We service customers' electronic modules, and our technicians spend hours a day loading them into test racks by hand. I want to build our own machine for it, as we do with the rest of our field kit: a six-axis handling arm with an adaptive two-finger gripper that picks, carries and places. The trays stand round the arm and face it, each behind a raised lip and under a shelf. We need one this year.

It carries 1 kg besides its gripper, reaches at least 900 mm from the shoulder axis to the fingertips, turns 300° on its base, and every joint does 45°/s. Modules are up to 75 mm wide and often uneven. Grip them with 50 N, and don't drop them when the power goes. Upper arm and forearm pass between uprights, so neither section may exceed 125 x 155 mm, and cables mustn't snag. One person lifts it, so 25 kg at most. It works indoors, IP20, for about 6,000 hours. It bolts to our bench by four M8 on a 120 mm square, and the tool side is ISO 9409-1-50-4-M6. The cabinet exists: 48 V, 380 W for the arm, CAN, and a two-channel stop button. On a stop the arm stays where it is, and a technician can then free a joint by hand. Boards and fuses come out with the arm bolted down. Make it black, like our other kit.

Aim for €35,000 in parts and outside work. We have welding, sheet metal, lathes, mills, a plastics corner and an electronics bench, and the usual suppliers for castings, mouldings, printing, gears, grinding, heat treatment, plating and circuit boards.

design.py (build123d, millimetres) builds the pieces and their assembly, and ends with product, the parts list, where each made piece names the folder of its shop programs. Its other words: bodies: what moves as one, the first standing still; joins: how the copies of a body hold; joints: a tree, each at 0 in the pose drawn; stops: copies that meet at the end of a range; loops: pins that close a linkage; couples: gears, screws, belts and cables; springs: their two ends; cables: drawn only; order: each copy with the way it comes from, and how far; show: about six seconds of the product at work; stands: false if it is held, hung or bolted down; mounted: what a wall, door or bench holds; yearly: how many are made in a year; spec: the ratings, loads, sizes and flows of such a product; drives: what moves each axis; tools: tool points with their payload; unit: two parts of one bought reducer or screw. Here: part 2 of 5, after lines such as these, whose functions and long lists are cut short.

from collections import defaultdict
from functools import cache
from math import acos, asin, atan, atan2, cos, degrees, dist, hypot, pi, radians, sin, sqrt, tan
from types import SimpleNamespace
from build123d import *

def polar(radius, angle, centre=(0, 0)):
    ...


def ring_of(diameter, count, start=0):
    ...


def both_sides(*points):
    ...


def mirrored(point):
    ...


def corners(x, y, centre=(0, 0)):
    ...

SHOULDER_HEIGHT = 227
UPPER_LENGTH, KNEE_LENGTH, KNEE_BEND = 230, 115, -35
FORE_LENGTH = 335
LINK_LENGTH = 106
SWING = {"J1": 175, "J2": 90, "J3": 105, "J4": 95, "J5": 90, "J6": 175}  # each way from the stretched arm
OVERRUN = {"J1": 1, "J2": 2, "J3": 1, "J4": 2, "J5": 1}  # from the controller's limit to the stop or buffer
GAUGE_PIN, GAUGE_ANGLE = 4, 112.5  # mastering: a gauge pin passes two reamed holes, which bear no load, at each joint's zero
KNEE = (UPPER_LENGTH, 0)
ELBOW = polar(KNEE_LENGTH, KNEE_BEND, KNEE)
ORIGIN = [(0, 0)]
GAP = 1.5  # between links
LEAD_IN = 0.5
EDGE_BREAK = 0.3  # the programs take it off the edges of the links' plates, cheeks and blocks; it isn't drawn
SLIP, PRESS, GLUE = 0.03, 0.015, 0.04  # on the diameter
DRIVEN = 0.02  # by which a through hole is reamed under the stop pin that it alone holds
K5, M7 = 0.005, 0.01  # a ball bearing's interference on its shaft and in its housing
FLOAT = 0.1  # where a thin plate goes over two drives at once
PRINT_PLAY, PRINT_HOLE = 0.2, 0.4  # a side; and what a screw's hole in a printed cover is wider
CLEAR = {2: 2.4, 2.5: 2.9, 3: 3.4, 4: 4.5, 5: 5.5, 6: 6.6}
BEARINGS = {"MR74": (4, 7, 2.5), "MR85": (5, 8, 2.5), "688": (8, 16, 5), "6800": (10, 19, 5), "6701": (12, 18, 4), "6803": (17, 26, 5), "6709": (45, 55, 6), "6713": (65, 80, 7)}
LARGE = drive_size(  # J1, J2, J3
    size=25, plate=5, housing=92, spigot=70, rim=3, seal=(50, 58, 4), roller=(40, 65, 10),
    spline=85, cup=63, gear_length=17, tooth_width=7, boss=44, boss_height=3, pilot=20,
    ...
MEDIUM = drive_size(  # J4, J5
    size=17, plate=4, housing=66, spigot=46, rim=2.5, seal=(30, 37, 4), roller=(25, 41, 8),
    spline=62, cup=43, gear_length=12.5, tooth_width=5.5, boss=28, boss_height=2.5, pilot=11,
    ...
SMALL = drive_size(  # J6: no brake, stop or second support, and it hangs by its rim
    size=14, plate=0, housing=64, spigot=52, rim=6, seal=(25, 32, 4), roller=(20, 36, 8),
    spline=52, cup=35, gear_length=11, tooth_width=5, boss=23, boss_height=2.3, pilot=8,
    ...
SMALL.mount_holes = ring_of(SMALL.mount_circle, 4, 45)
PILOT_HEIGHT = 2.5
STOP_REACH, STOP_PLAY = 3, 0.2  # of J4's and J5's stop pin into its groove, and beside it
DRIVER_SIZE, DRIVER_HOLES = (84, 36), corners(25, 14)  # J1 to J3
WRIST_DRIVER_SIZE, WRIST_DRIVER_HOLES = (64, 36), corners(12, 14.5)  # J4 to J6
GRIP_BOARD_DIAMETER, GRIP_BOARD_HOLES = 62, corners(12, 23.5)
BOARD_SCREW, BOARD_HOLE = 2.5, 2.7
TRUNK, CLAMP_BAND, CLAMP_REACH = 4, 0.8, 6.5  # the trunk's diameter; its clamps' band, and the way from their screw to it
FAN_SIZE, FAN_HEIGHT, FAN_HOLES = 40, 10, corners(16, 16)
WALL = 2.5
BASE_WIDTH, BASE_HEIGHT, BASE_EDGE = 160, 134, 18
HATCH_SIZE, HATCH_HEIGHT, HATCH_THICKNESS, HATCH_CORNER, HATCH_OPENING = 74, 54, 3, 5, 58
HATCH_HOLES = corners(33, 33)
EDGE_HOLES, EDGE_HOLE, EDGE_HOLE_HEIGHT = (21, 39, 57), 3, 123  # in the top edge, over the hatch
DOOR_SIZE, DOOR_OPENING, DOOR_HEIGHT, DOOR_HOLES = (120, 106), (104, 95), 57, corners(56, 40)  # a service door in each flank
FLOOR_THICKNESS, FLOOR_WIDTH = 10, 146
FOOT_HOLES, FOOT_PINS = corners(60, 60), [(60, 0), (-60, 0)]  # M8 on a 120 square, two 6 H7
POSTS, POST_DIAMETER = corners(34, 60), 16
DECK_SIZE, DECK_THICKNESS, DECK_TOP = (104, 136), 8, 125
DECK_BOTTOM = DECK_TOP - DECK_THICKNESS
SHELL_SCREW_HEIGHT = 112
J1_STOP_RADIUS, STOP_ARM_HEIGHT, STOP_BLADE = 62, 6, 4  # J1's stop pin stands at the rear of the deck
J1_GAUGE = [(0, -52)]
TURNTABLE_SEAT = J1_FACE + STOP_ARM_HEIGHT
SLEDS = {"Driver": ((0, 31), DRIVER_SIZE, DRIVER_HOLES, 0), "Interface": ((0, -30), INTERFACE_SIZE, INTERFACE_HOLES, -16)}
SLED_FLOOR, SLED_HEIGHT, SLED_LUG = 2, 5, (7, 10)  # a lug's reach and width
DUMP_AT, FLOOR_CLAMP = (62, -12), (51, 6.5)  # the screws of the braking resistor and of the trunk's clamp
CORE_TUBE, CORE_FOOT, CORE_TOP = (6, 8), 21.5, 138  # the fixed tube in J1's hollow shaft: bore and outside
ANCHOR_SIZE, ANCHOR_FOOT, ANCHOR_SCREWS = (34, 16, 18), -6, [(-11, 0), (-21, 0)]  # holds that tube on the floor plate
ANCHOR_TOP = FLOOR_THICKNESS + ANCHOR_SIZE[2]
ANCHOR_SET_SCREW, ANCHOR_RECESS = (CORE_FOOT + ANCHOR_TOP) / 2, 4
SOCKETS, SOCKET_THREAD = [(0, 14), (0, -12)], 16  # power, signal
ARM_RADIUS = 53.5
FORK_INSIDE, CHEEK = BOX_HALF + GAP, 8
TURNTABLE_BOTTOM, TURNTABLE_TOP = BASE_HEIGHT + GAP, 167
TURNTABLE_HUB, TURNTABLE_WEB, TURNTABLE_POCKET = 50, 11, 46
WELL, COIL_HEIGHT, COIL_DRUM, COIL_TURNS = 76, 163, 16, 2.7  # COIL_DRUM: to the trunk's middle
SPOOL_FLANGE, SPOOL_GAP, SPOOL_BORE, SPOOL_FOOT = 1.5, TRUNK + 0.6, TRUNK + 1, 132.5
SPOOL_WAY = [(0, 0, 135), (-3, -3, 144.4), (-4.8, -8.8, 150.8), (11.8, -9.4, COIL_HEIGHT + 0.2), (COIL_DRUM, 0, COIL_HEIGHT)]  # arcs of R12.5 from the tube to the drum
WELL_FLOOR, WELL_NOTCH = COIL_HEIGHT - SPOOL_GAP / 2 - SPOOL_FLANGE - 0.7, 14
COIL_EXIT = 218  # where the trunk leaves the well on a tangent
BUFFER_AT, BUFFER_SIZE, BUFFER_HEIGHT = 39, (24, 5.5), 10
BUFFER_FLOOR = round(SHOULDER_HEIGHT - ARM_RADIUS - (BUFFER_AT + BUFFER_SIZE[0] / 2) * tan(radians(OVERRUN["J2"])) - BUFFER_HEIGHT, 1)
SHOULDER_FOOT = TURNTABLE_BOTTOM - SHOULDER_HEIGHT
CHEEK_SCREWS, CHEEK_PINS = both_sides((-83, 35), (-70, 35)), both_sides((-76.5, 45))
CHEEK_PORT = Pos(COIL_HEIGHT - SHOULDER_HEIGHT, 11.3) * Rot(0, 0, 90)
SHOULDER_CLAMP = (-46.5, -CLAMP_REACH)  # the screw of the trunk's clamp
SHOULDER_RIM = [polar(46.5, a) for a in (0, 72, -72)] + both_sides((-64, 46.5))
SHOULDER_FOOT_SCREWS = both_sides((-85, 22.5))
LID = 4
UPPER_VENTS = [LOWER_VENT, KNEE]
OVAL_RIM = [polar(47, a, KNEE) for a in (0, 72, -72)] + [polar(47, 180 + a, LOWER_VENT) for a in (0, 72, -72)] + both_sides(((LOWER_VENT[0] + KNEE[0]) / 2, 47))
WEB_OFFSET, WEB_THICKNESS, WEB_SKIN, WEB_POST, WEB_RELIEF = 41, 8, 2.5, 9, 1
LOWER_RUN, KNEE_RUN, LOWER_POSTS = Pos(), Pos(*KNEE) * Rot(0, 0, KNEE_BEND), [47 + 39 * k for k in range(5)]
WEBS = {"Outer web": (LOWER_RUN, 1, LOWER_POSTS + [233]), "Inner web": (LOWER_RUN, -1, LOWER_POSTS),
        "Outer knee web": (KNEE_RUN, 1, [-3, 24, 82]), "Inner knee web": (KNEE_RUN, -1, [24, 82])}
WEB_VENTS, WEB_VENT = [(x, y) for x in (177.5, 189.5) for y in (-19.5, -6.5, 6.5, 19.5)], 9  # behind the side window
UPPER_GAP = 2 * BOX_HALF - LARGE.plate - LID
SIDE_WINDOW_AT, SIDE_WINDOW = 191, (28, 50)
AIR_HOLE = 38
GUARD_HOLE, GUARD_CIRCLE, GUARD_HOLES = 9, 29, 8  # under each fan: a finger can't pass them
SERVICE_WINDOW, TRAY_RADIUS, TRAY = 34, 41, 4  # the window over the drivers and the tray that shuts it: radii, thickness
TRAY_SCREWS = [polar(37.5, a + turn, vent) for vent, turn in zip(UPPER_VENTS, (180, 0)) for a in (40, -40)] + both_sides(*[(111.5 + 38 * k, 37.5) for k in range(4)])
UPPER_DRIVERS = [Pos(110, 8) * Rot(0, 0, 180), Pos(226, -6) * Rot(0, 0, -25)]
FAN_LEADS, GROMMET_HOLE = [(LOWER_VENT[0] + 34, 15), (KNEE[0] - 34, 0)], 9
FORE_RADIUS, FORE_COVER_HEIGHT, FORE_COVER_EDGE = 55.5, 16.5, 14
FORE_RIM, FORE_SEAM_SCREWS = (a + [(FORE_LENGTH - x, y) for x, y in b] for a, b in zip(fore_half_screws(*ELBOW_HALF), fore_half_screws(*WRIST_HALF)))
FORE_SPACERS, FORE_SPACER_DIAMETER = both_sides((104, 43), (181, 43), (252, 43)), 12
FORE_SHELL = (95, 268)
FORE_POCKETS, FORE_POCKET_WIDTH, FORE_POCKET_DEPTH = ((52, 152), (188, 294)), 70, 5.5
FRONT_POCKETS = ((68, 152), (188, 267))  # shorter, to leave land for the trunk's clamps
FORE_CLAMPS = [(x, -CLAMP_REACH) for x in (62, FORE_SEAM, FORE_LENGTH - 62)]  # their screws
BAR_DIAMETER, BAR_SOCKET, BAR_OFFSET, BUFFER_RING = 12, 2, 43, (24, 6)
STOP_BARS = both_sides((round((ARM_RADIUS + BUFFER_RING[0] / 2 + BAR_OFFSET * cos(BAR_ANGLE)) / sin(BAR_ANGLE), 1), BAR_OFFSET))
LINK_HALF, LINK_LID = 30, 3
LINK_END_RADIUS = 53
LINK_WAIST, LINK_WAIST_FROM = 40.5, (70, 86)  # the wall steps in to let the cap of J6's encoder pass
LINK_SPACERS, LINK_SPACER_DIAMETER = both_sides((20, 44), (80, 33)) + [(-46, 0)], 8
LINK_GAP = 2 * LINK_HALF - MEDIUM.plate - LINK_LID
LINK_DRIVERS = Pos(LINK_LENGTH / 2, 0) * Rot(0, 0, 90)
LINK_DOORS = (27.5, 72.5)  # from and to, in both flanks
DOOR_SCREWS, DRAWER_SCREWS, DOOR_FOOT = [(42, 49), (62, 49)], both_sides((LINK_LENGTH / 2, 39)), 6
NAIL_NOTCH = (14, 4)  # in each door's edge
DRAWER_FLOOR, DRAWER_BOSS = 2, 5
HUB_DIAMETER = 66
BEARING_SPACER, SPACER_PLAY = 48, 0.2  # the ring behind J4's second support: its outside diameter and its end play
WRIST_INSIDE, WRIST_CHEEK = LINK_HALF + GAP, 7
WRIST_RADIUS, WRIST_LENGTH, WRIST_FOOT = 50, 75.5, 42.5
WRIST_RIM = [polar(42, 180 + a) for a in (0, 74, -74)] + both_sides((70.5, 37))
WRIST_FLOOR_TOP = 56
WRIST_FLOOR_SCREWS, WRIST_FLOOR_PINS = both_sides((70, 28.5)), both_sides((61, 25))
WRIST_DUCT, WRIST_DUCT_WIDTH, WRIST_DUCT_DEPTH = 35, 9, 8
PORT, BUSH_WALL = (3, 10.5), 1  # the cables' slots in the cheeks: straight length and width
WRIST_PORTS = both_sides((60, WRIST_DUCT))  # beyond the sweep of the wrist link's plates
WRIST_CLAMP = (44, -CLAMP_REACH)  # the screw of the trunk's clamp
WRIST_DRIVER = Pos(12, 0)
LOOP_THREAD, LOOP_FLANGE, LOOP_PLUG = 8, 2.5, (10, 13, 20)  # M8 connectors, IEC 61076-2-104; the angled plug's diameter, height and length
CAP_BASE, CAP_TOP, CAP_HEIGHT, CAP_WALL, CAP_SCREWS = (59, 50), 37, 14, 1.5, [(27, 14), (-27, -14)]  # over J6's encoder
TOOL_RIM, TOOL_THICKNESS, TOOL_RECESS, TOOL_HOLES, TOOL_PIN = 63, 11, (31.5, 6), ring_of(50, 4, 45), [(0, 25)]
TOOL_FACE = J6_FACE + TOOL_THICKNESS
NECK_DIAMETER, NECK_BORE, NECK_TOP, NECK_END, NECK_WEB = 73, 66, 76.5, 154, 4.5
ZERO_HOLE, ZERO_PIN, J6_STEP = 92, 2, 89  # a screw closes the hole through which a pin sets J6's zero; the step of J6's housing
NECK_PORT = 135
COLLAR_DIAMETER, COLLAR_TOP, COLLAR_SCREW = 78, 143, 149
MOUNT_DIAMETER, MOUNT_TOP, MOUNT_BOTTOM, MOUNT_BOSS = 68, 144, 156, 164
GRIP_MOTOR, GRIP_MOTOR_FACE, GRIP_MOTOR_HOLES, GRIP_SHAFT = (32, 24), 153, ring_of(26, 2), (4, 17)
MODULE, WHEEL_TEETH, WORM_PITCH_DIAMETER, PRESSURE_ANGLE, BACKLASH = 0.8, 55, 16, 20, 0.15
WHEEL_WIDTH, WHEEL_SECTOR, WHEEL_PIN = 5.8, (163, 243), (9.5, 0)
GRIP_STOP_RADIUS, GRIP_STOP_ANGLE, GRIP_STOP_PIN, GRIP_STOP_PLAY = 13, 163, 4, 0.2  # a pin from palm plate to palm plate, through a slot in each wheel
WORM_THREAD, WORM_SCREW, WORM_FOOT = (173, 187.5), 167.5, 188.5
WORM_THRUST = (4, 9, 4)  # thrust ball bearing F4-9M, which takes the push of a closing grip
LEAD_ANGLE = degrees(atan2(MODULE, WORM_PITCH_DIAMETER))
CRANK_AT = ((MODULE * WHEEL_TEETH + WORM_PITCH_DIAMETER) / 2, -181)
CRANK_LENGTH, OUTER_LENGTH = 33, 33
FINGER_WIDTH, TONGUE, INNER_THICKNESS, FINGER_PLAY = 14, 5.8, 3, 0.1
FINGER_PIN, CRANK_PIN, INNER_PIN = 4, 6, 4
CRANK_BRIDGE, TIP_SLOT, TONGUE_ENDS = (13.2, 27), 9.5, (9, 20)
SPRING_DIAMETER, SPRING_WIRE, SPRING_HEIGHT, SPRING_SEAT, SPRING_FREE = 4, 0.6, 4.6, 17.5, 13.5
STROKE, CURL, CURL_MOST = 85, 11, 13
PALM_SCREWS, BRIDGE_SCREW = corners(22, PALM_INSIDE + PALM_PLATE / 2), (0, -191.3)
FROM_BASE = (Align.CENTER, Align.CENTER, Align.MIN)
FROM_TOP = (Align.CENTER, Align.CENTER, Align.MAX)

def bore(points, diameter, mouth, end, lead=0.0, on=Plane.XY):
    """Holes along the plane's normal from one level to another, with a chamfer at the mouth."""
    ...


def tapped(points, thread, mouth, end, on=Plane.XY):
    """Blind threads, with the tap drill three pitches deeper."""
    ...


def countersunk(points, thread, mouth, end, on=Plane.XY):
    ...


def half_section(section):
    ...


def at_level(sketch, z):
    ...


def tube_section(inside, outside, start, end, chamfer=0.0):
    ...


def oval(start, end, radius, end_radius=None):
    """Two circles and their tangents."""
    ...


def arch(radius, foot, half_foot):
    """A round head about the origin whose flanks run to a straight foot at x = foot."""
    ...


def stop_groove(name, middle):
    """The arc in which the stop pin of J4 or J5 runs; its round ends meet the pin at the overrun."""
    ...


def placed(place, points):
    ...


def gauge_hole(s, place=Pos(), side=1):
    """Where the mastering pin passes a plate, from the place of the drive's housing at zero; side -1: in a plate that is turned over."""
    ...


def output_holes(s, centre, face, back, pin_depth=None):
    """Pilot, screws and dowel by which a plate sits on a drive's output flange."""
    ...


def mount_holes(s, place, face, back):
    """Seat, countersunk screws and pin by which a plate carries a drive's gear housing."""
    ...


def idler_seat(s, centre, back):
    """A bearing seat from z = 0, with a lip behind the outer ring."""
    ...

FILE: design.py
# ================================================================ base
def side_of_base(turn):
    """The plane through the base's axis that faces the front (0), the rear (180) or a flank, with its origin at the middle of the hatch or door."""
    return Plane(Rot(0, 0, turn) * Pos(0, 0, DOOR_HEIGHT if turn % 180 else HATCH_HEIGHT) * Rot(90, 0, 0))


SHELL_SCREWS = [(x, SHELL_SCREW_HEIGHT - HATCH_HEIGHT) for x, y in POSTS if y > 0]
POST_FACE = POSTS[0][1] + POST_DIAMETER / 2
HATCH_SEAT = BASE_WIDTH / 2 - HATCH_THICKNESS
HATCH, DOOR = ((HATCH_SIZE, HATCH_SIZE), (HATCH_OPENING, HATCH_OPENING, HATCH_CORNER), HATCH_HOLES), (DOOR_SIZE, (*DOOR_OPENING, 1.5), DOOR_HOLES)
BASE_OPENINGS = {0: HATCH, 180: HATCH, 90: DOOR, 270: DOOR}


def rounded_box(width, bottom, top, edge):
    with BuildPart() as part:
        with BuildSketch(Plane.XY.offset(bottom)):
            RectangleRounded(width, width, edge + 0.5)
        extrude(amount=top - bottom)
        fillet(part.edges().group_by(Axis.Z)[-1], edge)
    return part.part


def make_base_shell():
    outside, room = rounded_box(BASE_WIDTH, 0.5, BASE_HEIGHT, BASE_EDGE), rounded_box(BASE_WIDTH - 2 * WALL, 0, BASE_HEIGHT - WALL, BASE_EDGE - WALL)
    with BuildPart() as part:
        add(outside)
        add(room, mode=Mode.SUBTRACT)
        bore(ORIGIN, TURNTABLE_HUB + 2 * GAP, BASE_HEIGHT, BASE_HEIGHT - WALL)
        for turn, ((width, height), opening, holes) in BASE_OPENINGS.items():
            side = side_of_base(turn)
            with BuildSketch(side.offset(BASE_WIDTH / 2 - 1)):
                RectangleRounded(width + 6, height + 6, HATCH_CORNER + 3)
            extrude(amount=-4.5)  # the frame behind the lid
            with BuildSketch(side.offset(BASE_WIDTH / 2 - 2)):
                with Locations(*holes):
                    Circle(3.5)
            extrude(amount=-6)
            with BuildSketch(side.offset(HATCH_SEAT)):
                RectangleRounded(width + 1, height + 1, HATCH_CORNER + 0.5)
            extrude(amount=HATCH_THICKNESS, mode=Mode.SUBTRACT)
            with BuildSketch(side.offset(HATCH_SEAT)):
                RectangleRounded(*opening)
            extrude(amount=-WALL, mode=Mode.SUBTRACT)
            bore(holes, 3, HATCH_SEAT, HATCH_SEAT - 6, on=side)  # for M2 heat-set inserts
        for side in (side_of_base(0), side_of_base(180)):
            with BuildSketch(side.offset(POST_FACE + 0.1)):
                with Locations(*SHELL_SCREWS):
                    Circle(4.5)
            extrude(amount=BASE_WIDTH / 2 - POST_FACE - 1.1)
            countersunk(SHELL_SCREWS, 2.5, BASE_WIDTH / 2, POST_FACE, on=side)
        bore([(x, EDGE_HOLE_HEIGHT) for x in EDGE_HOLES], EDGE_HOLE, BASE_WIDTH / 2, BASE_WIDTH / 2 - 3 * WALL, on=Plane.XZ)
    return part.part


def base_lid(size, holes):
    with BuildPart() as part:
        with BuildSketch():
            RectangleRounded(*size, HATCH_CORNER)
        extrude(amount=HATCH_THICKNESS)
        bore(holes, CLEAR[2], HATCH_THICKNESS, 0)
        bore(holes, 4.4, HATCH_THICKNESS, HATCH_THICKNESS / 2)
    return part.part


def make_hatch():
    return base_lid((HATCH_SIZE, HATCH_SIZE), HATCH_HOLES)


def make_service_door():
    """With both off, a hand reaches every plug, fuse and screw on the floor plate"""
    return base_lid(DOOR_SIZE, DOOR_HOLES)


PANEL_THICKNESS = 2


def make_connector_panel():
    """The rear hatch, with the power and signal sockets"""
    with BuildPart() as part:
        with BuildSketch():
            RectangleRounded(HATCH_SIZE, HATCH_SIZE, HATCH_CORNER)
        extrude(amount=PANEL_THICKNESS)
        bore(HATCH_HOLES, CLEAR[2], 0, PANEL_THICKNESS)
        bore(SOCKETS, SOCKET_THREAD + 0.3, 0, PANEL_THICKNESS)
    return part.part


def sled_lugs(name):
    _, size, _, aside = SLEDS[name]
    return mirrored((size[0] / 2 + SLED_LUG[0], aside))


def make_sled(name):
    """Unplugged, and with a screw out at each door, a board slides out of the left door on it"""
    (_, size, holes, aside), lugs = SLEDS[name], sled_lugs(name)
    with BuildPart() as part:
        with BuildSketch():
            RectangleRounded(*size, 2)
            with Locations((0, aside)):
                SlotCenterToCenter(dist(*lugs), SLED_LUG[1])
        extrude(amount=SLED_FLOOR)
        with Locations(*holes):
            Cylinder(3.5, SLED_HEIGHT, align=FROM_BASE)
        with Locations(*lugs):
            Cylinder(SLED_LUG[1] / 2 - 0.5, SLED_HEIGHT, align=FROM_BASE)  # to pull it by
        bore(holes, BOARD_SCREW + 1, SLED_HEIGHT, 0)
        bore(lugs, CLEAR[3] + PRINT_HOLE, SLED_HEIGHT, 0)
    return part.part


SLED_SCREWS = [p for name, (at, *_) in SLEDS.items() for p in placed(Pos(*at), sled_lugs(name))]


def make_floor_plate():
    """It stays on the table: all that it carries is reached through the service doors."""
    with BuildPart() as part:
        with BuildSketch():
            RectangleRounded(FLOOR_WIDTH, FLOOR_WIDTH, 11)
        extrude(amount=FLOOR_THICKNESS)
        bore(FOOT_HOLES, 8, 0, FLOOR_THICKNESS)
        bore(FOOT_PINS, 6, 0, FLOOR_THICKNESS)
        countersunk(POSTS, 6, 0, FLOOR_THICKNESS)
        tapped([DUMP_AT, FLOOR_CLAMP, *SLED_SCREWS, *ANCHOR_SCREWS], 3, FLOOR_THICKNESS, FLOOR_THICKNESS - 7)
    return part.part


def make_tube_anchor():
    """Its set screw holds the core tube over the floor, and the trunk bends away under its nose"""
    length, width, height = ANCHOR_SIZE
    with BuildPart() as part:
        with BuildSketch(Plane.XY.offset(FLOOR_THICKNESS)):
            with Locations(((width - length) / 2, 0)):
                RectangleRounded(length, width, 3)
        extrude(amount=height)
        with Locations((ANCHOR_FOOT, 0, CORE_FOOT)):
            Box(length, width, height, align=(Align.MIN, Align.CENTER, Align.MAX), mode=Mode.SUBTRACT)
        bore(ORIGIN, CORE_TUBE[1] + FLOAT, ANCHOR_TOP, CORE_FOOT, LEAD_IN)
        bore(ANCHOR_SCREWS, CLEAR[3], ANCHOR_TOP, FLOOR_THICKNESS)
        bore(ANCHOR_SCREWS, 6.5, ANCHOR_TOP, ANCHOR_TOP - ANCHOR_RECESS)
        bore([(0, ANCHOR_SET_SCREW)], 3, width / 2, 0, on=Plane.YZ)
    return part.part


def make_core_tube():
    """Stands still in J1's hollow shaft, so that the trunk in it is never twisted"""
    with BuildPart() as part:
        revolve(half_section(tube_section(*CORE_TUBE, CORE_FOOT, CORE_TOP)), Axis.Z)
    return part.part


@cache
def spool_way():
    """The trunk's way from the core tube to the drum."""
    with BuildLine(mode=Mode.PRIVATE) as way:
        arc = TangentArc(*SPOOL_WAY[:2], tangent=(0, 0, 1))
        for point in SPOOL_WAY[2:]:
            arc = TangentArc(arc @ 1, point, tangent=arc % 1)
    return way.wire()


def make_coil_spool():
    """Bonded on the core tube and steadied by the turntable's bore. Its channel holds the coil's inner end, and its flanges keep the turns in one plane"""
    neck, body, drum, flange = LARGE.pilot - 4 * PRINT_PLAY, TURNTABLE_POCKET - 6, 2 * COIL_DRUM - TRUNK, WELL - 1.5
    low, high, heads = COIL_HEIGHT - SPOOL_GAP / 2, COIL_HEIGHT + SPOOL_GAP / 2, TURNTABLE_SEAT + TURNTABLE_WEB + LARGE.flange_screw + 0.7
    way = spool_way()
    with BuildPart() as part:
        revolve(half_section([(0, SPOOL_FOOT), (neck, SPOOL_FOOT, 1), (neck, heads - 2), (neck + 4, heads), (body - 10, heads), (body, heads + 5), (body, low - SPOOL_FLANGE), (flange, low - SPOOL_FLANGE),
                              (flange, low), (drum, low), (drum, high), (flange, high), (flange, high + SPOOL_FLANGE), (0, high + SPOOL_FLANGE)]), Axis.Z)
        with BuildSketch(Plane.XY.offset(SPOOL_WAY[0][2])):
            Circle(SPOOL_BORE / 2)
        sweep(path=way, mode=Mode.SUBTRACT)
        bore(ORIGIN, CORE_TUBE[1] + PRINT_PLAY, SPOOL_FOOT, CORE_TOP)
    return part.part


def pillar_section(diameter, length):
    return [(0, 0), (diameter, 0, 0.3), (diameter, length, 0.3), (0, length)]


def make_spacer(diameter, length, thread):
    with BuildPart() as part:
        revolve(half_section(pillar_section(diameter, length)), Axis.Z)
        tapped(ORIGIN, thread, 0, 2 * thread + 2)
        tapped(ORIGIN, thread, length, length - 2 * thread - 2)
    return part.part


POST_LENGTH = DECK_BOTTOM - FLOOR_THICKNESS


def make_post():
    """A spacer with a cross thread for the base shell's screw."""
    with BuildPart() as part:
        add(make_spacer(POST_DIAMETER, POST_LENGTH, 6))
        bore([(0, SHELL_SCREW_HEIGHT - FLOOR_THICKNESS)], 2.5, POST_DIAMETER / 2, 0, on=Plane.XZ)
    return part.part


def make_deck():
    """J1 hangs under it."""
    with BuildPart() as part:
        with BuildSketch():
            RectangleRounded(*DECK_SIZE, 8)
        extrude(amount=DECK_THICKNESS)
        mount_holes(LARGE, Pos(), 0, DECK_THICKNESS)
        countersunk(POSTS, 6, DECK_THICKNESS, 0)
        bore([(0, J1_STOP_RADIUS)], LARGE.stop_pin - DRIVEN, DECK_THICKNESS, 0)
        bore(J1_GAUGE, GAUGE_PIN, 0, DECK_THICKNESS)
    return part.part


def stop_arm_outline():
    """A blade along -Y, whose narrow tip meets the deck's pin from either side."""
    pin, eye = LARGE.stop_pin / 2, TURNTABLE_HUB / 2 + 2
    half_tip = J1_STOP_RADIUS * sin(radians(180 - SWING["J1"] - OVERRUN["J1"])) - pin
    shoulder, neck, end = half_tip + 7, J1_STOP_RADIUS - pin - 1, J1_STOP_RADIUS + pin
    tangent = degrees(atan2(-neck, shoulder) + acos(eye / hypot(shoulder, neck)))
    flank = [polar(eye, tangent), (shoulder, -neck), (half_tip, -neck), (half_tip, -end)]
    with BuildSketch() as sketch:
        with BuildLine():
            for side in (1, -1):
                FilletPolyline(*[(side * x, y) for x, y in flank], radius=3.2)
            Line(*mirrored(flank[-1]))
            CenterArc((0, 0), eye, tangent, 180 - 2 * tangent)
        make_face()
    return sketch.sketch


def make_stop_arm():
    """Clamped between J1's output flange (z = 0) and the turntable; it stops J1, and the gauge pin passes it at zero."""
    s = LARGE
    with BuildPart() as part:
        Cylinder(TURNTABLE_HUB / 2, STOP_ARM_HEIGHT, align=FROM_BASE)
        extrude(at_level(stop_arm_outline(), STOP_ARM_HEIGHT), amount=STOP_BLADE, dir=(0, 0, -1))
        Cylinder((s.pilot - SLIP) / 2, STOP_ARM_HEIGHT + PILOT_HEIGHT, align=FROM_BASE)
        bore(ORIGIN, s.pilot, 0, PILOT_HEIGHT + 0.5, 0.3)
        bore(ORIGIN, s.tube[0], 0, STOP_ARM_HEIGHT + PILOT_HEIGHT)
        bore(s.flange_holes, CLEAR[s.flange_screw], 0, STOP_ARM_HEIGHT)
        bore(s.flange_pin_at, s.flange_pin, 0, STOP_ARM_HEIGHT)
        bore(J1_GAUGE, GAUGE_PIN, 0, STOP_ARM_HEIGHT)
    return part.part


# ================================================================ shoulder
def make_turntable():
    floor = TURNTABLE_SEAT + TURNTABLE_WEB
    screws, pins = ([(y, SHOULDER_HEIGHT + x) for x, y in points] for points in (CHEEK_SCREWS, CHEEK_PINS))
    with BuildPart() as part:
        with BuildSketch(Plane.XY.offset(TURNTABLE_BOTTOM)):
            Rectangle(2 * ARM_RADIUS, 2 * FORK_INSIDE)
        extrude(amount=TURNTABLE_TOP - TURNTABLE_BOTTOM)
        with Locations((0, 0, TURNTABLE_SEAT)):
            Cylinder(TURNTABLE_HUB / 2, TURNTABLE_BOTTOM - TURNTABLE_SEAT, align=FROM_BASE)
        bore(ORIGIN, TURNTABLE_POCKET, TURNTABLE_TOP, floor)
        with BuildSketch(Plane.XY.offset(WELL_FLOOR)):
            Circle(WELL / 2)
            with Locations(Rot(0, 0, COIL_EXIT) * Pos(WELL / 2, 0)):
                Rectangle(WELL_NOTCH, WELL, align=(Align.MAX, Align.MIN))  # the trunk's way to the front cheek
        extrude(amount=TURNTABLE_TOP - WELL_FLOOR, mode=Mode.SUBTRACT)
        with BuildSketch(Plane.XY.offset(BUFFER_FLOOR)):
            with Locations(*corners(BUFFER_AT, FORK_INSIDE)):
                RectangleRounded(BUFFER_SIZE[0] + PRINT_PLAY, 2 * BUFFER_SIZE[1], 2.2)
        extrude(amount=BUFFER_HEIGHT, mode=Mode.SUBTRACT)
        output_holes(LARGE, (0, 0), TURNTABLE_SEAT, floor)
        for side in (1, -1):
            tapped(screws, 5, side * FORK_INSIDE, side * (FORK_INSIDE - 13), on=Plane.XZ)
            bore(pins, 4, side * FORK_INSIDE, side * (FORK_INSIDE - 6), on=Plane.XZ)
    return part.part


def make_shoulder_buffer():
    """90 Shore A. The two on either side take J2's peak torque and the arm's weight, 183 N m, and 8 J before the plates reach the turntable"""
    with BuildPart() as part:
        with BuildSketch():
            RectangleRounded(BUFFER_SIZE[0], BUFFER_SIZE[1], 2.2)
        extrude(amount=BUFFER_HEIGHT)
    return part.part


def shoulder_cheek():
    """What both cheeks share; z = 0 faces the upper arm."""
    with BuildPart() as part:
        extrude(arch(ARM_RADIUS, SHOULDER_FOOT, ARM_RADIUS), amount=CHEEK, dir=(0, 0, 1))
        bore(CHEEK_SCREWS, CLEAR[5], 0, CHEEK)
        bore(CHEEK_PINS, 4, 0, CHEEK)
        bore(SHOULDER_RIM, 3, 0, CHEEK)
        bore(SHOULDER_FOOT_SCREWS, 4, 0, CHEEK)
    return part.part


def make_rear_shoulder_cheek():
    blank = shoulder_cheek()
    with BuildPart() as part:
        add(blank)
        output_holes(LARGE, (0, 0), 0, CHEEK)
        bore(gauge_hole(LARGE, side=-1), GAUGE_PIN, 0, CHEEK)
    return part.part


def make_front_shoulder_cheek():
    blank = shoulder_cheek()
    with BuildPart() as part:
        add(blank)
        idler_seat(LARGE, (0, 0), CHEEK)
        bore([SHOULDER_CLAMP], 3, 0, CHEEK)
        with BuildSketch():
            with Locations(CHEEK_PORT):
                SlotCenterToCenter(*PORT)
        extrude(amount=CHEEK, mode=Mode.SUBTRACT)
    return part.part


# ================================================================ upper arm
J3_IN_UPPER = Pos(*ELBOW) * Rot(0, 0, 180 + KNEE_BEND)
WEB_SCREWS = [p for run, side, posts in WEBS.values() for p in placed(run, [(x, side * WEB_OFFSET) for x in posts])]

def upper_outline(inset=0.0):
    """Two straight runs, bent at the upper vent."""
    radius, middle = ARM_RADIUS - inset, 90 + KNEE_BEND / 2
    crook = polar(-radius / cos(radians(KNEE_BEND / 2)), middle, KNEE)
    with BuildSketch() as sketch:
        with BuildLine():
            ThreePointArc((0, radius), (-radius, 0), (0, -radius))
            FilletPolyline((0, -radius), crook, polar(radius, KNEE_BEND - 90, ELBOW), radius=9 + inset)
            CenterArc(ELBOW, radius, KNEE_BEND - 90, 180)
            Line(polar(radius, KNEE_BEND + 90, ELBOW), polar(radius, KNEE_BEND + 90, KNEE))
            CenterArc(KNEE, radius, KNEE_BEND + 90, -KNEE_BEND)
            Line(polar(radius, 90, KNEE), (0, radius))
        make_face()
    return sketch.sketch


def make_upper_arm_rear_plate():
    """Carries J2, J3 and their boards; z = 0 is its outer face."""
    t = LARGE.plate
    with BuildPart() as part:
        extrude(upper_outline(), amount=t, dir=(0, 0, 1))
        for place in (Pos(), J3_IN_UPPER):
            mount_holes(LARGE, place, t, 0)
            bore(gauge_hole(LARGE, place), GAUGE_PIN, 0, t)
        countersunk(WEB_SCREWS, 4, 0, t)
        bore(UPPER_VENTS, AIR_HOLE, 0, t)
        bore(OVAL_RIM, 3, 0, t)
        for place in UPPER_DRIVERS:
            bore(placed(place, DRIVER_HOLES), BOARD_SCREW, 0, t)
    return part.part


def make_upper_arm_front_plate():
    """Steadies the drives' tails; the drivers of J2 and J3 come out through its window. z = 0 is its inner face."""
    with BuildPart() as part:
        extrude(upper_outline(), amount=LID, dir=(0, 0, 1))
        bore([(0, 0), ELBOW], LARGE.tail[1], 0, LID, LEAD_IN)
        countersunk(WEB_SCREWS, 4, LID, 0)
        extrude(oval(*UPPER_VENTS, SERVICE_WINDOW), amount=LID, dir=(0, 0, 1), mode=Mode.SUBTRACT)
        bore(OVAL_RIM + TRAY_SCREWS, 3, 0, LID)
    return part.part


def make_web(name):
    """A skin with a post for each pair of screws; X runs along the link, Y from plate to plate, and z = 0 is its outer face."""
    posts, half = WEBS[name][2], UPPER_GAP / 2
    bays = [((a + b) / 2, b - a - WEB_POST) for a, b in zip(posts, posts[1:])]
    with BuildPart() as part:
        with BuildSketch():
            with Locations(((posts[0] + posts[-1]) / 2, 0)):
                Rectangle(posts[-1] - posts[0] + WEB_POST, UPPER_GAP)
            for middle, width in bays:  # only the posts bear on the plates
                with Locations(*both_sides((middle, half - WEB_RELIEF + 6.5))):
                    RectangleRounded(width + 4, 13, 6.4, mode=Mode.SUBTRACT)
        extrude(amount=WEB_THICKNESS)
        for middle, width in bays:
            with Locations((middle, 0, WEB_SKIN)):
                Box(width, UPPER_GAP, WEB_THICKNESS, align=FROM_BASE, mode=Mode.SUBTRACT)
        for side in (1, -1):
            tapped([(x, WEB_THICKNESS / 2) for x in posts], 4, side * half, side * (half - 10), on=Plane.XZ)
        if name == "Inner web":
            bore(WEB_VENTS, WEB_VENT, WEB_SKIN, 0)
    return part.part


FAN_SCREWS = [p for vent in UPPER_VENTS for p in placed(Pos(*vent), FAN_HOLES)]


def make_fan_tray():
    """Carries and guards both fans; screwed all round, it shuts the front plate's window and with it the box."""
    with BuildPart() as part:
        extrude(oval(*UPPER_VENTS, TRAY_RADIUS), amount=TRAY, dir=(0, 0, 1))
        for vent in UPPER_VENTS:
            bore(placed(Pos(*vent), ring_of(GUARD_CIRCLE, GUARD_HOLES, 180 / GUARD_HOLES)), GUARD_HOLE, 0, TRAY)
        bore(FAN_SCREWS, 3, 0, TRAY)
        bore(FAN_LEADS, GROMMET_HOLE, 0, TRAY)
        bore(TRAY_SCREWS, CLEAR[3], 0, TRAY)
    return part.part


def side_wall(outline, room, spacers, outward, diameter, height):
    """A printed band between two plates, threaded on their spacers."""
    with BuildSketch() as sketch:
        add(room)
        for spacer, angle in zip(spacers, outward):
            add(oval(spacer, polar(15, angle, spacer), diameter / 2 + 2.2), mode=Mode.SUBTRACT)
    with BuildPart() as part:
        extrude(outline, amount=height - 2 * PRINT_PLAY, dir=(0, 0, 1))
        extrude(sketch.sketch, amount=height, dir=(0, 0, 1), mode=Mode.SUBTRACT)
        bore(spacers, diameter + 2 * PRINT_PLAY + PRINT_HOLE, 0, height)
    return part.part


def upper_wall(knee):
    """Half of the printed band round the upper arm. Its lugs lie on the webs' ends, and at the knee they hook behind them."""
    run, outside = KNEE_RUN if knee else LOWER_RUN, WEB_OFFSET + WEB_THICKNESS / 2
    with BuildSketch() as room:
        add(upper_outline(0.3 + WALL))
        for _, side, posts in (web for web in WEBS.values() if web[0] is run):
            ends = (posts[0] - WEB_POST / 2, posts[-1] + WEB_POST / 2)
            for x, reach in zip(ends[::-1] if knee else ends, (WEB_THICKNESS / 2, WEB_THICKNESS + WALL)):
                with Locations(run * Pos(x, side * outside)):
                    Rectangle(2 * WALL, 2 * reach, mode=Mode.SUBTRACT)
                with Locations(run * Pos(x, side * (outside + WEB_THICKNESS))):
                    Rectangle(2 * WALL, 2 * WEB_THICKNESS, mode=Mode.SUBTRACT)
            with Locations(run * Pos(sum(ends) / 2, side * WEB_OFFSET)):
                Rectangle(ends[1] - ends[0] + 2 * PRINT_PLAY, WEB_THICKNESS + 2 * PRINT_PLAY)
    with BuildPart() as part:
        extrude(upper_outline(0.3), amount=UPPER_GAP - 2 * PRINT_PLAY, dir=(0, 0, 1))
        extrude(room.sketch, amount=UPPER_GAP, dir=(0, 0, 1), mode=Mode.SUBTRACT)
        split(bisect_by=Plane(origin=(*KNEE, 0), z_dir=(*polar(1 if knee else -1, KNEE_BEND / 2), 0)).offset(PRINT_PLAY), keep=Keep.TOP)
        if not knee:
            with BuildSketch(Plane.XZ.offset(ARM_RADIUS)):
                with Locations((SIDE_WINDOW_AT, UPPER_GAP / 2)):
                    RectangleRounded(*SIDE_WINDOW, 5)
            extrude(amount=-2 * WALL, mode=Mode.SUBTRACT)
    return part.part


def make_upper_arm_wall():
    return upper_wall(False)


def make_knee_wall():
    return upper_wall(True)


# ================================================================ forearm
J4_IN_FORE = (FORE_LENGTH, 0)


def forearm_plate(pockets):
    """What both plates share; z = 0 is the inner face."""
    with BuildPart() as part:
        extrude(oval((0, 0), J4_IN_FORE, FORE_RADIUS), amount=CHEEK, dir=(0, 0, 1))
        with BuildSketch(Plane.XY.offset(CHEEK)):
            for start, end in pockets:
                with Locations(((start + end) / 2, 0)):
                    RectangleRounded(end - start, FORE_POCKET_WIDTH, 12)
        extrude(amount=-FORE_POCKET_DEPTH, mode=Mode.SUBTRACT)
        countersunk(FORE_SPACERS + STOP_BARS, 5, CHEEK, 0)
        bore(STOP_BARS, BAR_DIAMETER + FLOAT, 0, BAR_SOCKET)
        bore(FORE_RIM, 3, 0, CHEEK)
        bore(FORE_SEAM_SCREWS, 4, 0, CHEEK)
    return part.part


FORE_GAUGES = gauge_hole(LARGE, Rot(0, 0, 180), -1) + gauge_hole(MEDIUM, Pos(*J4_IN_FORE), -1)


def make_rear_forearm_plate():
    blank = forearm_plate(FORE_POCKETS)
    with BuildPart() as part:
        add(blank)
        output_holes(LARGE, (0, 0), 0, CHEEK)
        output_holes(MEDIUM, J4_IN_FORE, 0, CHEEK)
        bore(FORE_GAUGES, GAUGE_PIN, 0, CHEEK)
    return part.part


def make_front_forearm_plate():
    blank = forearm_plate(FRONT_POCKETS)
    with BuildPart() as part:
        add(blank)
        idler_seat(LARGE, (0, 0), CHEEK)
        idler_seat(MEDIUM, J4_IN_FORE, CHEEK)
        bore(FORE_CLAMPS, 3, 0, CHEEK)
    return part.part


BAR_LENGTH = 2 * (FORK_INSIDE + BAR_SOCKET)


def make_elbow_buffer():
    """90 Shore A, stretched on its bar. A pair takes J3's peak torque and the forearm's weight, 138 N m, before the covers meet"""
    with BuildPart() as part:
        revolve(half_section(tube_section(BAR_DIAMETER - 0.3, BUFFER_RING[0], 0, BUFFER_RING[1])), Axis.Z)
    return part.part


def make_forearm_wall():
    def outline(inset):
        with BuildSketch() as sketch:
            with Locations((sum(FORE_SHELL) / 2, 0)):
                RectangleRounded(FORE_SHELL[1] - FORE_SHELL[0] - 2 * inset, 2 * (FORE_RADIUS - 0.3 - inset), 6 - inset)
        return sketch.sketch

    return side_wall(outline(0), outline(WALL), FORE_SPACERS, [90 if y > 0 else -90 for x, y in FORE_SPACERS], FORE_SPACER_DIAMETER, 2 * FORK_INSIDE)


HUB_LENGTH = FORK_INSIDE - WRIST_INSIDE


def hub_section():
    s = MEDIUM
    return [(s.pilot, 0, 0.3), (HUB_DIAMETER, 0, LEAD_IN), (HUB_DIAMETER, HUB_LENGTH, LEAD_IN), (s.pilot - SLIP, HUB_LENGTH), (s.pilot - SLIP, HUB_LENGTH + PILOT_HEIGHT, 0.3),
            (5, HUB_LENGTH + PILOT_HEIGHT), (5, PILOT_HEIGHT + 0.5), (s.pilot, PILOT_HEIGHT + 0.5)]


def make_wrist_hub():
    """Bridges from J4's output flange (z = 0) to the forearm's rear plate; J4's stop pin runs in its face."""
    with BuildPart() as part:
        revolve(half_section(hub_section()), Axis.Z)
        bore(MEDIUM.flange_holes, CLEAR[MEDIUM.flange_screw], 0, HUB_LENGTH)
        bore(MEDIUM.flange_pin_at, MEDIUM.flange_pin, 0, HUB_LENGTH)
        extrude(stop_groove("J4", 0), amount=STOP_REACH + 0.5, dir=(0, 0, 1), mode=Mode.SUBTRACT)
    return part.part


def bearing_spacer_section():
    return tube_section(BEARINGS[MEDIUM.idler][0] + FLOAT, BEARING_SPACER, 0, HUB_LENGTH - SPACER_PLAY, EDGE_BREAK)


def make_bearing_spacer():
    """Bridges from the shoulder of J4's tail (z = 0) to the second support's inner ring, and so keeps that bearing in the forearm's front plate."""
    with BuildPart() as part:
        revolve(half_section(bearing_spacer_section()), Axis.Z)
    return part.part


# ================================================================ wrist link
J5_IN_LINK = Pos(LINK_LENGTH, 0) * Rot(0, 0, 180)


def link_outline():
    return oval((0, 0), (LINK_LENGTH, 0), FORE_RADIUS, LINK_END_RADIUS)


def make_wrist_link_rear_plate():
    t = MEDIUM.plate
    with BuildPart() as part:
        extrude(link_outline(), amount=t, dir=(0, 0, 1))
        for place in (Pos(), J5_IN_LINK):
            mount_holes(MEDIUM, place, t, 0)
            bore(gauge_hole(MEDIUM, place), GAUGE_PIN, 0, t)
        countersunk(LINK_SPACERS + both_sides(*DOOR_SCREWS) + DRAWER_SCREWS, 3, 0, t)
    return part.part


def make_wrist_link_front_plate():
    with BuildPart() as part:
        extrude(link_outline(), amount=LINK_LID, dir=(0, 0, 1))
        bore([(0, 0), (LINK_LENGTH, 0)], MEDIUM.tail[1], 0, LINK_LID, LEAD_IN)
        countersunk(LINK_SPACERS, 3, LINK_LID, 0)
    return part.part


@cache
def link_band():
    """The wall all round, from which its two ends and the two doors are cut."""
    radius = FORE_RADIUS - 0.3
    flank = [(0, radius), (LINK_WAIST_FROM[0], radius - 1.7), (LINK_WAIST_FROM[1], LINK_WAIST), (LINK_LENGTH, LINK_WAIST)]
    with BuildSketch() as outline:
        with BuildLine():
            CenterArc((0, 0), radius, 90, 180)
            FilletPolyline(*flank, radius=10)
            FilletPolyline(*[(x, -y) for x, y in flank], radius=10)
            CenterArc((LINK_LENGTH, 0), LINK_WAIST, -90, 180)
        make_face()
    with BuildSketch() as room:
        add(outline.sketch)
        offset(amount=-WALL)
    return side_wall(outline.sketch, room.sketch, LINK_SPACERS, [90, -90, 90, -90, 180], LINK_SPACER_DIAMETER, LINK_GAP)


def make_wrist_link_wall():
    band = link_band()
    with BuildPart() as part:
        add(band)
        split(bisect_by=Plane.YZ.offset(LINK_DOORS[0] - 2 * PRINT_PLAY), keep=Keep.BOTTOM)
    return part.part


def make_wrist_link_end_wall():
    band = link_band()
    with BuildPart() as part:
        add(band)
        split(bisect_by=Plane.YZ.offset(LINK_DOORS[1] + 2 * PRINT_PLAY), keep=Keep.TOP)
    return part.part


def link_door(side):
    """A flank of the wall, on a foot with two M3 heat-set inserts. With both doors off, all the drivers' plugs lie open."""
    band, (start, end), inserts = link_band(), LINK_DOORS, [(x, side * y) for x, y in DOOR_SCREWS]
    with BuildPart() as part:
        add(band)
        with Locations(((start + end) / 2, side * FORE_RADIUS)):
            Box(end - start, FORE_RADIUS, LINK_GAP, align=FROM_BASE, mode=Mode.INTERSECT)
        extrude(oval(*inserts, 4.2), amount=DOOR_FOOT, dir=(0, 0, 1))
        bore(inserts, 4, 0, DOOR_FOOT)
        with BuildSketch(Plane.XZ):
            with Locations(((start + end) / 2, LINK_GAP)):
                RectangleRounded(NAIL_NOTCH[0], 2 * NAIL_NOTCH[1], 2)
        extrude(amount=FORE_RADIUS, both=True, mode=Mode.SUBTRACT)
    return part.part


def make_wrist_link_door():
    return link_door(-1)


def make_drawer_door():
    return link_door(1)


def make_board_drawer():
    """Unplugged, the drivers of J4 and J5 slide out of either door on it; the bars at its ends take its screws and are its pulls."""
    posts = placed(LINK_DRIVERS, WRIST_DRIVER_HOLES)
    with BuildPart() as part:
        with BuildSketch():
            with Locations((LINK_LENGTH / 2, 0)):
                RectangleRounded(WRIST_DRIVER_SIZE[1], WRIST_DRIVER_SIZE[1], 3)
                Rectangle(12, 2 * DRAWER_SCREWS[0][1])
        extrude(amount=DRAWER_FLOOR)
        with BuildSketch():
            with Locations(*DRAWER_SCREWS):
                SlotOverall(22, 8)
        extrude(amount=DOOR_FOOT)
        with Locations(*posts):
            Cylinder(3.3, DRAWER_BOSS, align=FROM_BASE)
        bore(posts, BOARD_SCREW + 1, DRAWER_BOSS, 0)
        bore(DRAWER_SCREWS, 4, 0, DOOR_FOOT)
    return part.part


# ================================================================ wrist
WRIST_GAUGE = gauge_hole(MEDIUM, Rot(0, 0, 180), -1)


def wrist_cheek():
    """What both cheeks share; z = 0 faces the wrist link."""
    with BuildPart() as part:
        extrude(arch(WRIST_RADIUS, WRIST_LENGTH, WRIST_FOOT), amount=WRIST_CHEEK, dir=(0, 0, 1))
        countersunk(WRIST_FLOOR_SCREWS, 4, WRIST_CHEEK, 0)
        bore(WRIST_FLOOR_PINS, 2.5, 0, WRIST_CHEEK)
        bore(WRIST_RIM, 3, 0, WRIST_CHEEK)
        with BuildSketch():
            with Locations(*WRIST_PORTS):
                SlotCenterToCenter(*PORT)
        extrude(amount=WRIST_CHEEK, mode=Mode.SUBTRACT)
    return part.part


def make_rear_wrist_cheek():
    blank = wrist_cheek()
    with BuildPart() as part:
        add(blank)
        output_holes(MEDIUM, (0, 0), 0, WRIST_CHEEK)
        extrude(stop_groove("J5", 180), amount=STOP_REACH + 0.5, dir=(0, 0, 1), mode=Mode.SUBTRACT)
        bore(placed(WRIST_DRIVER, WRIST_DRIVER_HOLES), BOARD_SCREW, 0, WRIST_CHEEK)
        bore(WRIST_GAUGE, GAUGE_PIN, 0, WRIST_CHEEK)
    return part.part


def make_front_wrist_cheek():
    blank = wrist_cheek()
    with BuildPart() as part:
        add(blank)
        idler_seat(MEDIUM, (0, 0), WRIST_CHEEK)
        bore([WRIST_CLAMP], 3, 0, WRIST_CHEEK)
    return part.part


def make_cable_bush():
    """Lines a slot in a cheek."""
    length, width = PORT
    with BuildPart() as part:
        with BuildSketch():
            SlotCenterToCenter(length, width - PRINT_PLAY / 2)
            SlotCenterToCenter(length, width - PRINT_PLAY / 2 - 2 * BUSH_WALL, mode=Mode.SUBTRACT)
        extrude(amount=WRIST_CHEEK)
    return part.part


WRIST_FLOOR_HEIGHT, WRIST_FLOOR_WEB = WRIST_LENGTH - WRIST_FLOOR_TOP, 10
HEAD_NOTCH = 6.5  # the heads of J6's screws stand in notches of this width, which are open to the bore


def make_wrist_floor():
    """Joins the cheeks; J6 hangs under z = 0. Two ducts lead the cables from cheek to cheek."""
    top = WRIST_FLOOR_HEIGHT
    screws, pins = ([(y, WRIST_LENGTH - x) for x, y in points] for points in (WRIST_FLOOR_SCREWS, WRIST_FLOOR_PINS))
    with BuildPart() as part:
        Box(2 * WRIST_FOOT, 2 * WRIST_INSIDE, top, align=FROM_BASE)
        bore(ORIGIN, SMALL.spline, 0, top, LEAD_IN)
        bore(SMALL.mount_holes, CLEAR[SMALL.mount_screw], 0, top)
        with BuildSketch(Plane.XY.offset(WRIST_FLOOR_WEB)):
            for x, y in SMALL.mount_holes:
                SlotCenterPoint((x / 2, y / 2), (x, y), HEAD_NOTCH)
        extrude(amount=top - WRIST_FLOOR_WEB, mode=Mode.SUBTRACT)
        with Locations((WRIST_DUCT, 0, top), (-WRIST_DUCT, 0, top)):
            Box(WRIST_DUCT_WIDTH, 2 * WRIST_INSIDE, WRIST_DUCT_DEPTH, align=FROM_TOP, mode=Mode.SUBTRACT)
        with Locations((WRIST_DUCT / 2, 0, top)):
            Box(WRIST_DUCT, 12, WRIST_DUCT_DEPTH, align=FROM_TOP, mode=Mode.SUBTRACT)  # J6's own leads
        tapped(CAP_SCREWS, 2, top, top - 5)
        for side in (1, -1):
            tapped(screws, 4, side * WRIST_INSIDE, side * (WRIST_INSIDE - 8), on=Plane.XZ)
            bore(pins, 2.5, side * WRIST_INSIDE, side * (WRIST_INSIDE - 4), on=Plane.XZ)
    return part.part


def make_encoder_cap():
    """Shuts J6's encoder and the way of its leads off from the open fork; its shoulders slope, so that the wrist link passes."""
    def hood(inset):
        base, top, height = CAP_BASE[0] / 2 - inset, CAP_TOP / 2 - inset / 2, CAP_HEIGHT - inset
        with BuildPart() as solid:
            with BuildSketch(Plane.XZ):
                Polygon((-base, 0), (base, 0), (base, height - 9), (top, height), (-top, height), (-base, height - 9), align=None)
            extrude(amount=CAP_BASE[1] / 2 - inset, both=True)
        return solid.part

    outside, room = hood(0), hood(CAP_WALL)
    with BuildPart() as part:
        add(outside)
        add(room, mode=Mode.SUBTRACT)
        with Locations(*CAP_SCREWS):
            Cylinder(3.4, CAP_HEIGHT, align=FROM_BASE)
        add(outside, mode=Mode.INTERSECT)
        bore(ORIGIN, SMALL.spline + 2 * PRINT_PLAY, 0, 0.8)  # J6's tail stands a little over the floor
        bore(CAP_SCREWS, CLEAR[2], 0, CAP_HEIGHT)
        with BuildSketch(Plane.XY.offset(2)):
            with Locations(*[(x + (2 if x > 0 else -2), y) for x, y in CAP_SCREWS]):
                SlotCenterToCenter(4, 4.4)
        extrude(amount=CAP_HEIGHT, mode=Mode.SUBTRACT)
    return part.part


TOOL_WEB, TOOL_WELL = 2.5, 20  # the heads of the screws into J6 stand in a well under the recess


def tool_flange_section():
    recess, floor = TOOL_RECESS[0], TOOL_THICKNESS - TOOL_RECESS[1]
    return [(SMALL.pilot, 0, 0.3), (TOOL_RIM - SLIP, 0, LEAD_IN), (TOOL_RIM - SLIP, TOOL_THICKNESS, LEAD_IN), (recess, TOOL_THICKNESS, LEAD_IN), (recess, floor),
            (TOOL_WELL, floor), (TOOL_WELL, TOOL_WEB), (SMALL.pilot, TOOL_WEB)]


def make_tool_flange():
    """ISO 9409-1-50-4-M6, with its centring recess clear to the full depth."""
    with BuildPart() as part:
        revolve(half_section(tool_flange_section()), Axis.Z)
        bore(SMALL.flange_holes, CLEAR[SMALL.flange_screw], 0, TOOL_THICKNESS)
        bore(SMALL.flange_pin_at, SMALL.flange_pin, 0, TOOL_THICKNESS)
        bore(TOOL_HOLES, 6, 0, TOOL_THICKNESS)
        bore(TOOL_PIN, 6, 0, TOOL_THICKNESS)
    return part.part


# ================================================================ gripper
# Its round pieces are drawn along Z at their depth from J5, with +Y toward the viewer.
def neck_section():
    web, pilot = TOOL_FACE + NECK_WEB, TOOL_FACE - 3
    return [(NECK_BORE, NECK_TOP, LEAD_IN), (NECK_DIAMETER, NECK_TOP, LEAD_IN), (NECK_DIAMETER, NECK_END, LEAD_IN), (MOUNT_DIAMETER, NECK_END, LEAD_IN), (MOUNT_DIAMETER, MOUNT_TOP),
            (NECK_BORE, MOUNT_TOP), (NECK_BORE, web), (22, web), (22, TOOL_FACE), (TOOL_RIM, TOOL_FACE), (TOOL_RIM, pilot, LEAD_IN), (NECK_BORE, pilot)]


def make_neck():
    """Its web sits on the tool flange, located by the flange's rim and pin; its skirt hides J6."""
    with BuildPart() as part:
        revolve(half_section(neck_section()), Axis.Z)
        countersunk(TOOL_HOLES, 6, TOOL_FACE + NECK_WEB, TOOL_FACE)
        bore(TOOL_PIN, 6, TOOL_FACE, TOOL_FACE + NECK_WEB)
        bore([(0, ZERO_HOLE)], 3, -NECK_DIAMETER / 2, -NECK_BORE / 2 + 1, on=Plane.XZ)
        bore([(0, NECK_PORT)], LOOP_THREAD, NECK_DIAMETER / 2, NECK_BORE / 2 - 1, on=Plane.XZ)
        for side in (1, -1):
            bore([(0, COLLAR_SCREW)], CLEAR[3], side * NECK_DIAMETER / 2, side * NECK_BORE / 2, on=Plane.XZ)
            countersunk([(0, COLLAR_SCREW)], 3, side * NECK_DIAMETER / 2, side * NECK_BORE / 2, on=Plane.YZ)
    return part.part


def motor_mount_section():
    seat, width = BEARINGS["688"][1] - M7, BEARINGS["688"][2]
    outside, recess = MOUNT_DIAMETER - SLIP, GRIP_MOTOR[0] + 1
    return [(recess, MOUNT_TOP, LEAD_IN), (outside, MOUNT_TOP, LEAD_IN), (outside, MOUNT_BOTTOM, LEAD_IN), (20, MOUNT_BOTTOM), (20, MOUNT_BOSS), (seat, MOUNT_BOSS, 0.3),
            (seat, MOUNT_BOSS - width), (12, MOUNT_BOSS - width), (12, GRIP_MOTOR_FACE), (recess, GRIP_MOTOR_FACE)]


def make_motor_mount():
    with BuildPart() as part:
        revolve(half_section(motor_mount_section()), Axis.Z)
        bore(GRIP_MOTOR_HOLES, CLEAR[2.5], GRIP_MOTOR_FACE, MOUNT_BOTTOM)
        bore(PALM_SCREWS, CLEAR[3], MOUNT_TOP, MOUNT_BOTTOM)
        tapped(GRIP_BOARD_HOLES, BOARD_SCREW, MOUNT_TOP, MOUNT_TOP + 5)
        for side, plane in ((s, p) for s in (1, -1) for p in (Plane.XZ, Plane.YZ)):
            tapped([(0, COLLAR_SCREW)], 3, side * MOUNT_DIAMETER / 2, side * (MOUNT_DIAMETER / 2 - 7), on=plane)
    return part.part


WORM_ROOT, WORM_TIP = WORM_PITCH_DIAMETER - 2.5 * MODULE, WORM_PITCH_DIAMETER + 2 * MODULE
WORM_LEAD = pi * MODULE
BRIDGE_WIDTH, BRIDGE_END, BRIDGE_HEIGHT, WORM_SHANK = 15.8, 12, 5.6, 12
WORM_FILLET = 0.6  # at both ends of the thread, against cracks in the quench
WORM_ROOT_WIDTH = WORM_LEAD / 2 - 2.5 * MODULE * tan(radians(PRESSURE_ANGLE))


def worm_section(stock=0.0):
    """stock: what is left on the journals, which are ground after hardening."""
    top, (start, end) = MOUNT_BOSS - BEARINGS["688"][2], WORM_THREAD
    journal, foot = BEARINGS["688"][0] + K5 + stock, WORM_THRUST[0] + K5 + stock
    return [(0, GRIP_MOTOR_FACE + GRIP_SHAFT[1] + 0.5), (GRIP_SHAFT[0], GRIP_MOTOR_FACE + GRIP_SHAFT[1] + 0.5), (GRIP_SHAFT[0], top), (journal, top, 0.3), (journal, MOUNT_BOSS), (10.4, MOUNT_BOSS),
            (10.4, MOUNT_BOSS + 0.5), (WORM_SHANK, MOUNT_BOSS + 0.5), (WORM_SHANK, start), (WORM_TIP, start), (WORM_TIP, end),
            (5.5, end), (5.5, WORM_FOOT), (foot, WORM_FOOT), (foot, WORM_FOOT + BRIDGE_HEIGHT, 0.3), (0, WORM_FOOT + BRIDGE_HEIGHT)]


def make_worm():
    """One start, right-handed; case-hardened, polished and greased. Its lead of 2.9 degrees holds the grip without power down to a friction of 0.05."""
    start = -CRANK_AT[1] - 5 * WORM_LEAD  # a groove faces +X level with the wheels' axes
    flank = (WORM_TIP + 0.6 - WORM_ROOT) / 2 * tan(radians(PRESSURE_ANGLE))
    with BuildPart() as groove:
        with BuildSketch(Plane.XZ):
            Polygon(*[(d / 2, start + side * (WORM_ROOT_WIDTH / 2 + wider)) for d, wider, side in ((WORM_ROOT, 0, -1), (WORM_TIP + 0.6, flank, -1), (WORM_TIP + 0.6, flank, 1), (WORM_ROOT, 0, 1))], align=None)
        sweep(path=Edge.make_helix(WORM_LEAD, WORM_LEAD, WORM_PITCH_DIAMETER / 2, (0, 0, start)), is_frenet=True)
    with BuildPart() as thread:
        revolve(half_section([(0, WORM_THREAD[0]), (WORM_TIP, WORM_THREAD[0]), (WORM_TIP, WORM_THREAD[1]), (0, WORM_THREAD[1])]), Axis.Z)
        for turn in range(1, 8):
            add(Pos(0, 0, turn * WORM_LEAD) * groove.part, mode=Mode.SUBTRACT)
    with BuildPart() as part:
        revolve(half_section(worm_section()), Axis.Z)
        fillet([e for e in part.edges().filter_by(GeomType.CIRCLE) if round(e.arc_center.Z, 1) in WORM_THREAD and e.radius < WORM_ROOT / 2], WORM_FILLET)
        bore(ORIGIN, WORM_TIP + 1, *WORM_THREAD)
        add(thread.part)
        bore([(0, WORM_SCREW)], 3, -WORM_TIP / 2, 0, on=Plane.XZ)
    return part.part


WHEEL_THROAT, THROAT_ARC = MODULE * (WHEEL_TEETH + 2) / 2, WORM_PITCH_DIAMETER / 2 - MODULE
WHEEL_TIP = WHEEL_THROAT + 0.25


def wheel_outline():
    """A sector of the wheel, the lobe that ends its stop slot, its hub, and the tail that the crank's dowel passes, whose flat the crank's bridge clocks."""
    tail, lobe = CRANK_BRIDGE[0] - FINGER_PLAY, GRIP_STOP_RADIUS + 5.5
    with BuildSketch() as sketch:
        with BuildLine():
            CenterArc((0, 0), WHEEL_TIP, WHEEL_SECTOR[0], WHEEL_SECTOR[1] - WHEEL_SECTOR[0])
            FilletPolyline(polar(WHEEL_TIP, WHEEL_SECTOR[1]), (4, -5), (tail, -5), radius=3.5)
            Line((tail, -5), (tail, 5))
            FilletPolyline((tail, 5), polar(lobe, 135), polar(WHEEL_TIP, WHEEL_SECTOR[0]), radius=3.5)
        make_face()
    return sketch.sketch


def wheel_slot():
    """One end meets the stop pin when the gripper is fully open; the other lies clear when it is shut."""
    start = GRIP_STOP_ANGLE + GRIP_OPEN + degrees(GRIP_STOP_PLAY / GRIP_STOP_RADIUS)
    with BuildSketch() as sketch:
        with BuildLine(mode=Mode.PRIVATE) as path:
            CenterArc((0, 0), GRIP_STOP_RADIUS, start, GRIP_SHUT - GRIP_OPEN + 1)
        SlotArc(path.line.edge(), GRIP_STOP_PIN + 2 * GRIP_STOP_PLAY)
    return sketch.sketch


def tooth_gap(z):
    """What the worm's section at that height rolls out of a wheel, about +X: off the middle it lies further out, and its two flanks differ."""
    pitch, worm = MODULE * WHEEL_TEETH / 2, WORM_PITCH_DIAMETER / 2
    wrap, root = asin(z / worm), CRANK_AT[0] - sqrt((worm + 1.25 * MODULE) ** 2 - z ** 2)
    radii, flanks = [root + (WHEEL_TIP + 0.2 - root) * k / 4 for k in range(5)], []
    for side in (1, -1):
        slope = tan(radians(PRESSURE_ANGLE)) * cos(wrap) + side * tan(radians(LEAD_ANGLE)) * sin(wrap)
        base = pitch * cos(atan(slope))
        involute = lambda r: tan(acos(base / r)) - acos(base / r)
        half = ((WORM_LEAD / 2 + BACKLASH) / 2 - worm * (1 - cos(wrap)) * slope) / pitch - involute(pitch)
        flanks.append([polar(r, degrees(MODULE / 2 * wrap / pitch + side * (half + involute(r)))) for r in radii])
    with BuildSketch(Plane.XY.offset(z)) as sketch:
        with BuildLine():
            for flank in flanks:
                Spline(*flank)
            Line(flanks[0][0], flanks[1][0])
            Line(flanks[0][-1], flanks[1][-1])
        make_face()
    return sketch.sketch


def worm_wheel_blank():
    with BuildPart() as part:
        extrude(wheel_outline(), amount=WHEEL_WIDTH / 2, both=True)
        extrude(wheel_slot(), amount=WHEEL_WIDTH, both=True, mode=Mode.SUBTRACT)
        bore(ORIGIN, CRANK_PIN, -WHEEL_WIDTH / 2, WHEEL_WIDTH / 2)
        bore([WHEEL_PIN], 3, -WHEEL_WIDTH / 2, WHEEL_WIDTH / 2)
    return part.part

def make_worm_wheel(left):
    """Throated: rim and gaps wrap the worm, so the flanks touch along their whole width, at 290 MPa under the rated grip and 330 at the peak.
    The two wheels face opposite sides of the worm, so their teeth lie half a pitch apart."""
    blank, sections, step = worm_wheel_blank(), [tooth_gap(k * (WHEEL_WIDTH + 0.2) / 4) for k in range(-2, 3)], 360 / WHEEL_TEETH
    with BuildPart() as gap:
        loft(sections)
    with BuildPart() as part:
        add(blank)
        Torus(CRANK_AT[0], THROAT_ARC, mode=Mode.SUBTRACT)
        with PolarLocations(0, 15, 180 - (4 if left else 3.5) * step, 15 * step):
            add(gap.part, mode=Mode.SUBTRACT)
    return part.part


FORK_SLOT = TONGUE + 2 * FINGER_PLAY
CRANK_TOP = SPRING_HEIGHT + 3
SPRING_FACE = (CRANK_LENGTH - CRANK_BRIDGE[1]) * cos(radians(CURL_MOST)) - CRANK_TOP * sin(radians(CURL_MOST))  # the heel meets the bridge at full curl
